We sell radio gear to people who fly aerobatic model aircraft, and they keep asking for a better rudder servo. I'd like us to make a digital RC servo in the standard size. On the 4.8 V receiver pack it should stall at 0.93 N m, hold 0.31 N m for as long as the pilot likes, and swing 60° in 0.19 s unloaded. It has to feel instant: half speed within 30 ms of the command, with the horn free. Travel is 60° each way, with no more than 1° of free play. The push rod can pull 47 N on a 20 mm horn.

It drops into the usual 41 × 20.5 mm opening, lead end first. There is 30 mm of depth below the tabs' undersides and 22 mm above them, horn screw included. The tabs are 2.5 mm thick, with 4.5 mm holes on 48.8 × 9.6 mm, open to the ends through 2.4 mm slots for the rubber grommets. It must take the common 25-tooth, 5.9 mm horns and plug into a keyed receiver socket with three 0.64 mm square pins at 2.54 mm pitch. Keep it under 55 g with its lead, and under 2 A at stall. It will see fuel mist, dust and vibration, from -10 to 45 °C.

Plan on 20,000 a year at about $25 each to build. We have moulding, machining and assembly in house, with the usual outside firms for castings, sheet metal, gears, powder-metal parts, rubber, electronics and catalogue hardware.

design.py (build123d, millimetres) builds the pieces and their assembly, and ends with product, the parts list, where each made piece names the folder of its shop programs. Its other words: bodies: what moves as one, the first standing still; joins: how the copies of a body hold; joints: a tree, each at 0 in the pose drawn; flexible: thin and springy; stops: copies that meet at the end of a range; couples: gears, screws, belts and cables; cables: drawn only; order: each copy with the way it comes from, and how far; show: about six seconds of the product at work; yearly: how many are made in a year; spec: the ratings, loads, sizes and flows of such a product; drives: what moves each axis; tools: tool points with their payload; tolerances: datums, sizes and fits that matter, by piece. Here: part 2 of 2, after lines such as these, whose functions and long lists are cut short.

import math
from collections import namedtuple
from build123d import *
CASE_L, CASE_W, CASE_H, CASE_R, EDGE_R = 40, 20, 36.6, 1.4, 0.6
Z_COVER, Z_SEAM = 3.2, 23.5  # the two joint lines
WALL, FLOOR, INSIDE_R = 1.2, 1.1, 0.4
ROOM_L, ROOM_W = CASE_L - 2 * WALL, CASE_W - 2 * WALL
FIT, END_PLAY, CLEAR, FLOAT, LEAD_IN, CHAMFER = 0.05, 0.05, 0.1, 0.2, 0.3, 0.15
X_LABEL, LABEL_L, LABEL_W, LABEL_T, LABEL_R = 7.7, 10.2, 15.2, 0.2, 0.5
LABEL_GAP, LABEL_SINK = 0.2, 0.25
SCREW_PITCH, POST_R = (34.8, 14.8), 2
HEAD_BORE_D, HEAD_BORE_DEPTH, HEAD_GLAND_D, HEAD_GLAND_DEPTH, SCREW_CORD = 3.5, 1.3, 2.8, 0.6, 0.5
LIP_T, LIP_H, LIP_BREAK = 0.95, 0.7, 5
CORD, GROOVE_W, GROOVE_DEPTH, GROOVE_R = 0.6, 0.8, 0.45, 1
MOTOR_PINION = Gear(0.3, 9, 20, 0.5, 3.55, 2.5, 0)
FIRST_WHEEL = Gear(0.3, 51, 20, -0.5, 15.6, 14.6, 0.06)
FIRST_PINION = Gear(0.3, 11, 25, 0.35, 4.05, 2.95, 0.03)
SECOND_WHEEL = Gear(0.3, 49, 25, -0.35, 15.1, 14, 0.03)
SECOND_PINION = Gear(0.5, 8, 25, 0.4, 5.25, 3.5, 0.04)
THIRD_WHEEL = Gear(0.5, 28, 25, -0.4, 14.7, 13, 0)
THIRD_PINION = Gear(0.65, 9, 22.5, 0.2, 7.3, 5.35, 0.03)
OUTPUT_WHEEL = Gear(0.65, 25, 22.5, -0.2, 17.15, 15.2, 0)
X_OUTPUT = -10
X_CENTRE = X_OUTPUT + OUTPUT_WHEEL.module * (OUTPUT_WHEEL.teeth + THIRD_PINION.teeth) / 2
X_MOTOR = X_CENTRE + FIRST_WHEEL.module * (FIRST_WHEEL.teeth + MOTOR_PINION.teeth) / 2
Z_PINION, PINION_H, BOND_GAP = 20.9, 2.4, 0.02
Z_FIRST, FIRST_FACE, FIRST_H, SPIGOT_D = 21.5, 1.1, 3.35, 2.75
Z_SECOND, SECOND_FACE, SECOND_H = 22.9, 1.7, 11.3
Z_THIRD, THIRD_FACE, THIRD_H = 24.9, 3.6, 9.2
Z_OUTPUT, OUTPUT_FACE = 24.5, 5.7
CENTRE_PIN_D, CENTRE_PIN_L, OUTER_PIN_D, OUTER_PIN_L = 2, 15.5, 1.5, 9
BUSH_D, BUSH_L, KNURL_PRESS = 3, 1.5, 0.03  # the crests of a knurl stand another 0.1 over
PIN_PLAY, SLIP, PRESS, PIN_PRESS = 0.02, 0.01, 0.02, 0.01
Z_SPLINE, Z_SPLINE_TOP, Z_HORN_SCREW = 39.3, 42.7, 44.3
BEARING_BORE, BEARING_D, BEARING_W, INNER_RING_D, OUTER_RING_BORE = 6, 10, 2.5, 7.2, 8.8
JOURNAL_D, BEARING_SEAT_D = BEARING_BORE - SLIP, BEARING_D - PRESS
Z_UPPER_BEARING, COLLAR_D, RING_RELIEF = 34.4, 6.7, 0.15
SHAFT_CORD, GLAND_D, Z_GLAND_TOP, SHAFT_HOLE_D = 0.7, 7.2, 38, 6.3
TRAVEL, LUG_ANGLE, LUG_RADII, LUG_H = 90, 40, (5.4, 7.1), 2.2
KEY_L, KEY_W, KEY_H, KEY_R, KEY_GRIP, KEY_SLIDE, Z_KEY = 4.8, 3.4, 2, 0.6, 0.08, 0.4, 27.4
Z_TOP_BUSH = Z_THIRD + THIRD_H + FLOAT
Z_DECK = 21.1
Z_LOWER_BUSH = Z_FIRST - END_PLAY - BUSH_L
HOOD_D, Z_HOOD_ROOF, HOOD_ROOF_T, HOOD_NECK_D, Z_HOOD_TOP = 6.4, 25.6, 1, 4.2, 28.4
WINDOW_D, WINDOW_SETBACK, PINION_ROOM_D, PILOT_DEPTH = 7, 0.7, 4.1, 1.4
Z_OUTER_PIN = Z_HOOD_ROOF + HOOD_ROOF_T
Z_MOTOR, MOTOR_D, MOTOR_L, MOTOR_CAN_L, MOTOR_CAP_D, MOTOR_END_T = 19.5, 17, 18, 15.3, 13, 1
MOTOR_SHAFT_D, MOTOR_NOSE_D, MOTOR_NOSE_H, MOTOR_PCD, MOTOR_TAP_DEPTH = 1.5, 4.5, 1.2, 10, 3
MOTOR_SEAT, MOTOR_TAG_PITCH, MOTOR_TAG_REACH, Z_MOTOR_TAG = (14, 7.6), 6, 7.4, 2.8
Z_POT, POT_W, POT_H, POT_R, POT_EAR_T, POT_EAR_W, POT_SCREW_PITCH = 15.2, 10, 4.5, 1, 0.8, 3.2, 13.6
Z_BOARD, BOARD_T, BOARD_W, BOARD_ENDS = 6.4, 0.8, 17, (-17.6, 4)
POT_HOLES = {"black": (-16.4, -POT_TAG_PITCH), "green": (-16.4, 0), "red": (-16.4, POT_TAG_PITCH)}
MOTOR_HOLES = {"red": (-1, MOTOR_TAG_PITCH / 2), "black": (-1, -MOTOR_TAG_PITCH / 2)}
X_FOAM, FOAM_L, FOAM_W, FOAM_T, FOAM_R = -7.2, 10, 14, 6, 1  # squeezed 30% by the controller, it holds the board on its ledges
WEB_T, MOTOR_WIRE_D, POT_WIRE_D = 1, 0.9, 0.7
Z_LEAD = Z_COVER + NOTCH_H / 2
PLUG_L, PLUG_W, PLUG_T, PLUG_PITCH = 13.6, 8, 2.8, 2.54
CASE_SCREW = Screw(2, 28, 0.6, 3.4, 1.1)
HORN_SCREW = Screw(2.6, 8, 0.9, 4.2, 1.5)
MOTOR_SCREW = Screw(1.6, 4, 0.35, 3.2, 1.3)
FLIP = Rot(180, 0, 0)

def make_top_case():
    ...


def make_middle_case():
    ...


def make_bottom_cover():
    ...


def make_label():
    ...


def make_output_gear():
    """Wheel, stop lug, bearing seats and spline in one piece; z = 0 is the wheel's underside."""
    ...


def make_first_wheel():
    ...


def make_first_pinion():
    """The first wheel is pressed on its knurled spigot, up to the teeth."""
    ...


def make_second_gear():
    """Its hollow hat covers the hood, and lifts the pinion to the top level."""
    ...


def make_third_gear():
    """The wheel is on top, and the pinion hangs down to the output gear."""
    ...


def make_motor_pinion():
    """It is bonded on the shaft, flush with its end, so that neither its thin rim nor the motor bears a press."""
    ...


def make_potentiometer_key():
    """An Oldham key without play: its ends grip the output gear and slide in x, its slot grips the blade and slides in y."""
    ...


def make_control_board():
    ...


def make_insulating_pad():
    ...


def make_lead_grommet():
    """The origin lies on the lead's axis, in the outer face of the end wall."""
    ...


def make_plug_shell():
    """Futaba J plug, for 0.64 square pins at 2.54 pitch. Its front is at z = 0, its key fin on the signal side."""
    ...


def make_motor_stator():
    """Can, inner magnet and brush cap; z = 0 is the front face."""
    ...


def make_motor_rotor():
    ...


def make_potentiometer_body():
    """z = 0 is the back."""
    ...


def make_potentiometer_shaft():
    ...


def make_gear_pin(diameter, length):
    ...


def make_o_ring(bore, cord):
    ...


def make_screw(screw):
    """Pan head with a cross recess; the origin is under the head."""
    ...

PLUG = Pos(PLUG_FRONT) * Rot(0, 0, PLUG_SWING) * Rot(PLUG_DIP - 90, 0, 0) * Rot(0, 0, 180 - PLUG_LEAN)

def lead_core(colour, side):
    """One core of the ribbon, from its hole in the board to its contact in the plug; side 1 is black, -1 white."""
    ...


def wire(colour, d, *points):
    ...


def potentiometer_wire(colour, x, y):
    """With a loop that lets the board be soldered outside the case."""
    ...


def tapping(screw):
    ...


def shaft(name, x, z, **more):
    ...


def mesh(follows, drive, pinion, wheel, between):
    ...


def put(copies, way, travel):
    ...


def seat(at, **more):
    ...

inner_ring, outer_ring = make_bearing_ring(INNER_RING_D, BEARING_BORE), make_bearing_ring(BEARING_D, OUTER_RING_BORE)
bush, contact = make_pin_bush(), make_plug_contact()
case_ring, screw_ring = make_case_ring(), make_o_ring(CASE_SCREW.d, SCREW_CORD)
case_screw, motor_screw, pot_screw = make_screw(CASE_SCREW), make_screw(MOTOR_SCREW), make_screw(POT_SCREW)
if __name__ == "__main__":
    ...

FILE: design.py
    assembly = Compound(children=[
        Location() * make_middle_case(),  # Middle case-1
        Location() * make_top_case(),  # Top case-1
        Location() * make_bottom_cover(),  # Bottom cover-1
        Location((X_LABEL, 0, CASE_H - LABEL_SINK)) * make_label(),  # Label-1
        *[Pos(0, 0, z - GROOVE_DEPTH / 2) * case_ring for z in (Z_SEAM, Z_COVER)],  # Case ring
        *[place * Pos(0, 0, HEAD_BORE_DEPTH) * FLIP * case_screw for place in GridLocations(*SCREW_PITCH, 2, 2)],  # Case screw
        *[place * Pos(0, 0, HEAD_BORE_DEPTH + HEAD_GLAND_DEPTH / 2) * screw_ring for place in GridLocations(*SCREW_PITCH, 2, 2)],  # Screw ring
        Location((X_OUTPUT, 0, Z_OUTPUT)) * make_output_gear(),  # Output gear-1
        Location((X_OUTPUT, 0, Z_HORN_SCREW)) * make_screw(HORN_SCREW),  # Horn screw-1
        Location((X_OUTPUT, 0, Z_GLAND_TOP - SHAFT_CORD / 2 - CLEAR)) * make_o_ring(BEARING_BORE, SHAFT_CORD),  # Shaft ring-1
        *[Pos(X_OUTPUT, 0, z) * inner_ring for z in (Z_OUTPUT, Z_UPPER_BEARING)],  # Bearing inner ring
        *[Pos(X_OUTPUT, 0, z) * outer_ring for z in (Z_OUTPUT, Z_UPPER_BEARING)],  # Bearing outer ring
        Location((X_CENTRE, 0, Z_FIRST)) * make_first_wheel(),  # First wheel-1
        Location((X_CENTRE, 0, Z_FIRST)) * make_first_pinion(),  # First pinion-1
        Location((X_MOTOR, 0, Z_SECOND)) * make_second_gear(),  # Second gear-1
        Location((X_CENTRE, 0, Z_THIRD)) * make_third_gear(),  # Third gear-1
        Location((X_CENTRE, 0, Z_LOWER_BUSH)) * make_gear_pin(CENTRE_PIN_D, CENTRE_PIN_L),  # Centre pin-1
        Location((X_MOTOR, 0, Z_OUTER_PIN)) * make_gear_pin(OUTER_PIN_D, OUTER_PIN_L),  # Outer pin-1
        *[Pos(X_CENTRE, 0, z) * bush for z in (Z_LOWER_BUSH, Z_TOP_BUSH)],  # Pin bush
        Location((X_MOTOR, 0, Z_MOTOR)) * make_motor_stator(),  # Motor stator-1
        Location((X_MOTOR, 0, Z_MOTOR)) * make_motor_rotor(),  # Motor rotor-1
        Location((X_MOTOR, 0, Z_PINION)) * make_motor_pinion(),  # Motor pinion-1
        *[Pos(X_MOTOR, side * MOTOR_PCD / 2, Z_DECK) * motor_screw for side in (-1, 1)],  # Motor screw
        Location((X_OUTPUT, 0, Z_POT)) * make_potentiometer_body(),  # Potentiometer body-1
        Location((X_OUTPUT, 0, Z_POT)) * make_potentiometer_shaft(),  # Potentiometer shaft-1
        Location((X_OUTPUT, 0, Z_KEY)) * make_potentiometer_key(),  # Potentiometer key-1
        *[Pos(X_OUTPUT, side * POT_SCREW_PITCH / 2, Z_POT) * FLIP * pot_screw for side in (-1, 1)],  # Potentiometer screw
        Location((0, 0, Z_BOARD)) * make_control_board(),  # Control board-1
        Location((X_FOAM, 0, FLOOR)) * make_insulating_pad(),  # Insulating pad-1
        Location((-CASE_L / 2, 0, Z_LEAD)) * make_lead_grommet(),  # Lead grommet-1
        PLUG * make_plug_shell(),  # Plug shell-1
        *[PLUG * Pos(0, side * PLUG_PITCH, 0) * contact for side in (-1, 0, 1)],  # Plug contact
    ])

ABOVE, BELOW = (0, 0, 1), (0, 0, -1)
SEAT_POSITION = 0.04  # of the output, the outer pin and the motor, each from the centre pin that it meshes with
SEAT_BAND, SEAL_BAND = 0.01, 0.05  # plus or minus, on the cut seats and on the moulded grooves' floors
Y_GROOVE = (ROOM_W + GROOVE_W) / 2 - FIT
CASE_FINISH = "#2a2d2c plastic"
MOTOR = "coreless DC motor 17 x 18, 4.8 V, 16000 rpm, 7.6 mNm and 2.7 A stalled"
POTENTIOMETER = "servo potentiometer 5 kohm, 220 degrees"
BEARING = "ball bearing MR106 6x10x2.5"

product = {
    "name": "Digital coreless RC servo, standard size",
    "yearly": 20000,
    "pieces": {
        "Top case": {"folder": "top_case", "material": "PA6-GF30", "finish": CASE_FINISH},
        "Middle case": {"folder": "middle_case", "material": "PA6-GF30", "finish": CASE_FINISH},
        "Bottom cover": {"folder": "bottom_cover", "material": "PA6-GF30", "finish": CASE_FINISH},
        "Label": {"folder": "label", "material": "PET", "finish": "#332b26 plastic"},
        "Output gear": {"folder": "output_gear", "material": "PEEK-CF30", "finish": "black plastic"},
        "First wheel": {"folder": "first_wheel", "material": "acetal (POM)", "finish": "white plastic"},
        "First pinion": {"folder": "first_pinion", "material": "brass C360", "finish": "brass"},
        "Second gear": {"folder": "second_gear", "material": "PEEK-CF30", "finish": "black plastic"},
        "Third gear": {"folder": "third_gear", "material": "PEEK-CF30", "finish": "black plastic"},
        "Motor pinion": {"folder": "motor_pinion", "material": "brass C360", "finish": "brass"},
        "Pin bush": {"folder": "pin_bush", "material": "brass C360", "finish": "brass"},
        "Potentiometer key": {"folder": "potentiometer_key", "material": "PA6", "finish": "white plastic"},
        "Control board": {"folder": "control_board", "material": "FR4", "finish": "green plastic"},
        # Self-adhesive polyurethane foam
        "Insulating pad": {"folder": "insulating_pad", "material": "foam", "finish": "dark grey foam"},
        "Lead grommet": {"folder": "lead_grommet", "material": "rubber NBR", "finish": "black rubber"},
        "Plug shell": {"folder": "plug_shell", "material": "PA6", "finish": CASE_FINISH},
        "Plug contact": {"bought": "crimp socket contact for 0.64 square pins, 22 AWG, 3 A", "material": "phosphor bronze", "finish": "gold", "flexible": True},
        "Motor stator": {"bought": MOTOR, "material": "steel", "finish": "nickel", "grams": 18.3,
                         "threads": [{"male": False, "d": MOTOR_SCREW.d, "pitch": MOTOR_SCREW.pitch, "from": [0, y, 0], "to": [0, y, -MOTOR_TAP_DEPTH]}
                                     for y in (-MOTOR_PCD / 2, MOTOR_PCD / 2)]},
        "Motor rotor": {"bought": MOTOR, "material": "copper", "finish": "copper", "grams": 1.7},
        "Potentiometer body": {"bought": POTENTIOMETER, "material": "PBT-GF30", "finish": "black plastic", "grams": 1.4},
        "Potentiometer shaft": {"bought": POTENTIOMETER, "material": "brass", "finish": "nickel", "grams": 0.8},
        "Bearing inner ring": {"bought": BEARING, "material": "bearing steel 100Cr6", "finish": "steel", "grams": 0.25},
        "Bearing outer ring": {"bought": BEARING, "material": "bearing steel 100Cr6", "finish": "steel", "grams": 0.4},
        "Centre pin": {"bought": "hardened and ground dowel pin 2x15.5 h5", "material": "bearing steel 100Cr6", "finish": "steel"},
        "Outer pin": {"bought": "hardened and ground dowel pin 1.5x9 h5", "material": "bearing steel 100Cr6", "finish": "steel"},
        "Case ring": {"bought": "precision O-ring 34x0.6 NBR, cord within 0.03", "material": "rubber NBR", "finish": "black rubber"},
        "Shaft ring": {"bought": "precision O-ring 6x0.7 NBR, cord within 0.03", "material": "rubber NBR", "finish": "black rubber"},
        "Screw ring": {"bought": "ORING 2x0.5", "material": "rubber NBR", "finish": "black rubber"},
        "Case screw": {"bought": "thread-forming screw 2x28, plain under its small pan head, cross recess", "material": "steel", "finish": "blackened steel", "threads": tapping(CASE_SCREW)},
        "Horn screw": {"bought": "thread-forming screw 2.6x8, pan head, cross recess", "material": "steel", "finish": "blackened steel", "threads": tapping(HORN_SCREW)},
        "Motor screw": {"bought": "ISO7045 M1.6x4"},
        "Potentiometer screw": {"bought": "TAPPING 1.6x4"},
    },
    "bodies": {
        "case": ["Middle case-1"],
        "output": ["Output gear-1", "Horn screw-1", "Potentiometer key-1", "Potentiometer shaft-1", "Bearing outer ring-1", "Bearing inner ring-2"],
        "third gear": ["Third gear-1"],
        "second gear": ["Second gear-1"],
        "first gear": ["First pinion-1", "First wheel-1"],
        "rotor": ["Motor rotor-1", "Motor pinion-1"],
    },
    "joins": [
        ["Motor pinion-1", "Motor rotor-1", "glue"],  # anaerobic retaining compound, proof against oil and 175 C
        ["First wheel-1", "First pinion-1", "press"],
        ["Pin bush-1", "Middle case-1", "press"],
        ["Pin bush-2", "Top case-1", "press"],
        # The pin and the outer rings are light push fits, and are kept in by floors and shoulders
        ["Outer pin-1", "Middle case-1", "press"],
        ["Bearing outer ring-1", "Output gear-1", "press"],
        ["Bearing outer ring-2", "Top case-1", "press"],
        # The key is tight across one pair of flats at each, and can slide along them
        ["Potentiometer key-1", "Output gear-1", "press"],
        ["Potentiometer key-1", "Potentiometer shaft-1", "press"],
        *[[f"Motor screw-{k}", "Motor stator-1", "glue"] for k in (1, 2)],  # screwed in with thread lock
        ["Label-1", "Top case-1", "glue"],
        ["Insulating pad-1", "Bottom cover-1", "glue"],
        *[[f"Plug contact-{k}", "Plug shell-1", "snap"] for k in (1, 2, 3)],
    ],
    "joints": [
        # The range is from stop to stop; a receiver commands 60 degrees each way.
        shaft("output", X_OUTPUT, Z_UPPER_BEARING, range=[-TRAVEL, TRAVEL]),
        shaft("third gear", X_CENTRE, Z_THIRD),
        shaft("second gear", X_MOTOR, Z_HOOD_TOP),
        shaft("first gear", X_CENTRE, Z_FIRST),
        shaft("rotor", X_MOTOR, Z_MOTOR),
    ],
    "stops": [{"joint": "output", "at": end, "between": ["Output gear-1", "Top case-1"]} for end in (-TRAVEL, TRAVEL)],
    "couples": [
        mesh("third gear", "output", THIRD_PINION, OUTPUT_WHEEL, ["Third gear-1", "Output gear-1"]),
        mesh("second gear", "third gear", SECOND_PINION, THIRD_WHEEL, ["Second gear-1", "Third gear-1"]),
        mesh("first gear", "second gear", FIRST_PINION, SECOND_WHEEL, ["First pinion-1", "Second gear-1"]),
        mesh("rotor", "first gear", MOTOR_PINION, FIRST_WHEEL, ["Motor pinion-1", "First wheel-1"]),
    ],
    # Held to 82% drive at standstill, the motor gives 5.8 mN m; x 245 x 66% is 9.5 kg cm stalled.
    # 16,000 rpm / 245 is 60 degrees in 0.153 s, and the run-up makes it 0.17 s.
    # A third of the stall torque lasts: chopped at 31 kHz it takes 0.75 A rms, which is 1 W in the winding and warms it by 35 K.
    "drives": [{"joint": "output", "by": ["Motor stator-1", "Motor rotor-1"], "rated": 0.31, "peak": 0.93, "speed": 391, "brake": False}],
    "tools": [{"on": "Output gear-1", "at": [X_OUTPUT, 0, Z_SPLINE_TOP], "payload_kg": 4.75}],
    # 4.8 V rail: the receiver's battery, 1.7 A at stall, by the red and black cores (22 AWG) to J1, the bridge and the regulator.
    # 3.3 V rail: regulator U2, 5 mA, for the controller U1, the bridge's low gates and the potentiometer.
    # Command: the white core, from the receiver to J1 and the controller, whose firmware is left out
    # Motor: bridge Q1 to Q4 (4 A), from J2 by two 26 AWG wires. Potentiometer: the controller's converter, from J3 by three wires.
    # There is no brake or stop button: cutting the supply removes the torque.
    "cables": [
        *[lead_core(colour, side) for colour, side in (("black", 1), ("red", 0), ("white", -1))],
        *[wire(colour, MOTOR_WIRE_D, ((X_MOTOR - MOTOR_TAG_REACH, y, Z_MOTOR_TAG), (-1, 0, 0)), ((x, y, Z_BOARD), (0, 0, 1)))
          for colour, (x, y) in MOTOR_HOLES.items()],
        *[potentiometer_wire(colour, x, y) for colour, (x, y) in POT_HOLES.items()],
    ],
    "order": [
        {"put": ["Middle case-1"]},
        put(["Pin bush-1"], ABOVE, 10),
        {"group": "motor", "steps": [{"put": ["Motor stator-1", "Motor rotor-1"]}, put(["Motor pinion-1"], ABOVE, 5)]},
        put(["@motor"], BELOW, 25),
        put(["Motor screw-1", "Motor screw-2"], ABOVE, 12),
        put(["Potentiometer body-1", "Potentiometer shaft-1"], BELOW, 32),
        put(["Potentiometer screw-1", "Potentiometer screw-2"], BELOW, 20),
        {"group": "first", "steps": [{"put": ["First pinion-1"]}, put(["First wheel-1"], BELOW, 4)]},
        {"put": ["@first"], "path": [[0, 0, Z_SEAM + LIP_H + FIT - Z_FIRST], [0, 8, 0], [0, 0, 12]]},
        put(["Centre pin-1", "Outer pin-1"], ABOVE, 16),
        {"group": "output", "steps": [
            {"put": ["Output gear-1"]},
            put(["Potentiometer key-1"], BELOW, 8),
            put(["Bearing inner ring-1", "Bearing outer ring-1"], BELOW, 5)]},
        # The potentiometer is first turned to its middle, where its blade lies across the case like the key's slot.
        put(["@output"], ABOVE, 12),
        put(["Second gear-1"], ABOVE, 20),
        put(["Third gear-1"], ABOVE, 18),
        # The gears, pins and shaft ring are greased before the case is shut.
        put(["Case ring-1"], ABOVE, 22),
        {"group": "top", "steps": [
            {"put": ["Top case-1"]},
            put(["Pin bush-2"], BELOW, 14),
            put(["Shaft ring-1"], BELOW, 16),
            put(["Bearing inner ring-2", "Bearing outer ring-2"], BELOW, 15)]},
        put(["@top"], ABOVE, 22),
        # Gripped across both case parts, the servo is turned over into a nest. There it stays until the screws are in, and the board lies on its ledges.
        # The lead, with its grommet and plug on it, and the potentiometer's wires are soldered to the board first
        put(["Control board-1"], BELOW, 10),
        put(["Lead grommet-1"], BELOW, 8),
        {"group": "bottom", "steps": [{"put": ["Bottom cover-1"]}, put(["Insulating pad-1"], ABOVE, 8), put(["Case ring-2"], ABOVE, 8)]},
        put(["@bottom"], BELOW, 10),
        put([f"Screw ring-{k}" for k in (1, 2, 3, 4)], BELOW, 5),
        put([f"Case screw-{k}" for k in (1, 2, 3, 4)], BELOW, 32),
        put(["Label-1"], ABOVE, 5),
        put(["Horn screw-1"], ABOVE, 10),
        {"group": "plug", "steps": [{"put": ["Plug shell-1"]}, put([f"Plug contact-{k}" for k in (1, 2, 3)], Plane(PLUG).z_dir, 15)]},
        put(["@plug"], -Plane(PLUG).z_dir, 10),
    ],
    "show": [{"move": {"output": angle}, "seconds": seconds} for angle, seconds in ((60, 0.8), (-60, 1.2), (0, 0.7), (TRAVEL, 1), (-TRAVEL, 1.5), (0, 0.8))],
    "tolerances": {
        "Middle case": {"datums": [[0, ROOM_W / 2 + GROOVE_W + CLEAR, Z_SEAM], [X_CENTRE, 0, Z_LOWER_BUSH + BUSH_L / 2]],
                        "features": [seat([X_OUTPUT, JOURNAL_D / 2, Z_OUTPUT + 1], position=SEAT_POSITION),
                                     seat([X_MOTOR, 0, Z_OUTER_PIN + 1], position=SEAT_POSITION),
                                     seat([X_MOTOR + (MOTOR_NOSE_D + SLIP) / 2, 0, Z_MOTOR + PILOT_DEPTH / 2], position=SEAT_POSITION),
                                     {"at": [0, Y_GROOVE, Z_SEAM - GROOVE_DEPTH], "place": SEAL_BAND}]},
        "Top case": {"datums": [[0, CASE_W / 2 - WALL / 2, Z_SEAM], [X_CENTRE, 0, Z_TOP_BUSH + BUSH_L / 2]],
                     "features": [seat([X_OUTPUT, BEARING_SEAT_D / 2, Z_UPPER_BEARING + 1], position=SEAT_POSITION),
                                  seat([X_MOTOR, 0, Z_TOP_BUSH + BUSH_L / 2], position=SEAT_POSITION),
                                  seat([X_OUTPUT, GLAND_D / 2, Z_GLAND_TOP - LEAD_IN])]},
        "Bottom cover": {"datums": [[0, ROOM_W / 2 + GROOVE_W + CLEAR, Z_COVER]],
                         "features": [{"at": [0, Y_GROOVE, Z_COVER - GROOVE_DEPTH], "place": SEAL_BAND}]},
        "Output gear": {"features": [seat([0, JOURNAL_D / 2, Z_UPPER_BEARING + 1 - Z_OUTPUT]), seat([0, BEARING_SEAT_D / 2, BEARING_W / 2])]},
        **{name: {"features": [{"at": [0, 0, height - BUSH_L / 2], "size": "H7"}]}
           for name, height in (("First pinion", FIRST_H), ("Second gear", SECOND_H), ("Third gear", THIRD_H), ("Motor pinion", PINION_H), ("Pin bush", BUSH_L))},
    },
    # The mass includes about 4 g of lead. The loads are the stall torque, and its pull on a 20 mm horn.
    "spec": {"grams": 50, "volts": 4.8, "watts": 8, "celsius": [-10, 45],
             "loads": [{"joint": "output", "newton_metres": 0.93},
                       {"on": "Output gear-1", "newtons": 47, "way": [0, 1, 0], "at": [X_OUTPUT, 0, Z_SPLINE_TOP]}]},
}
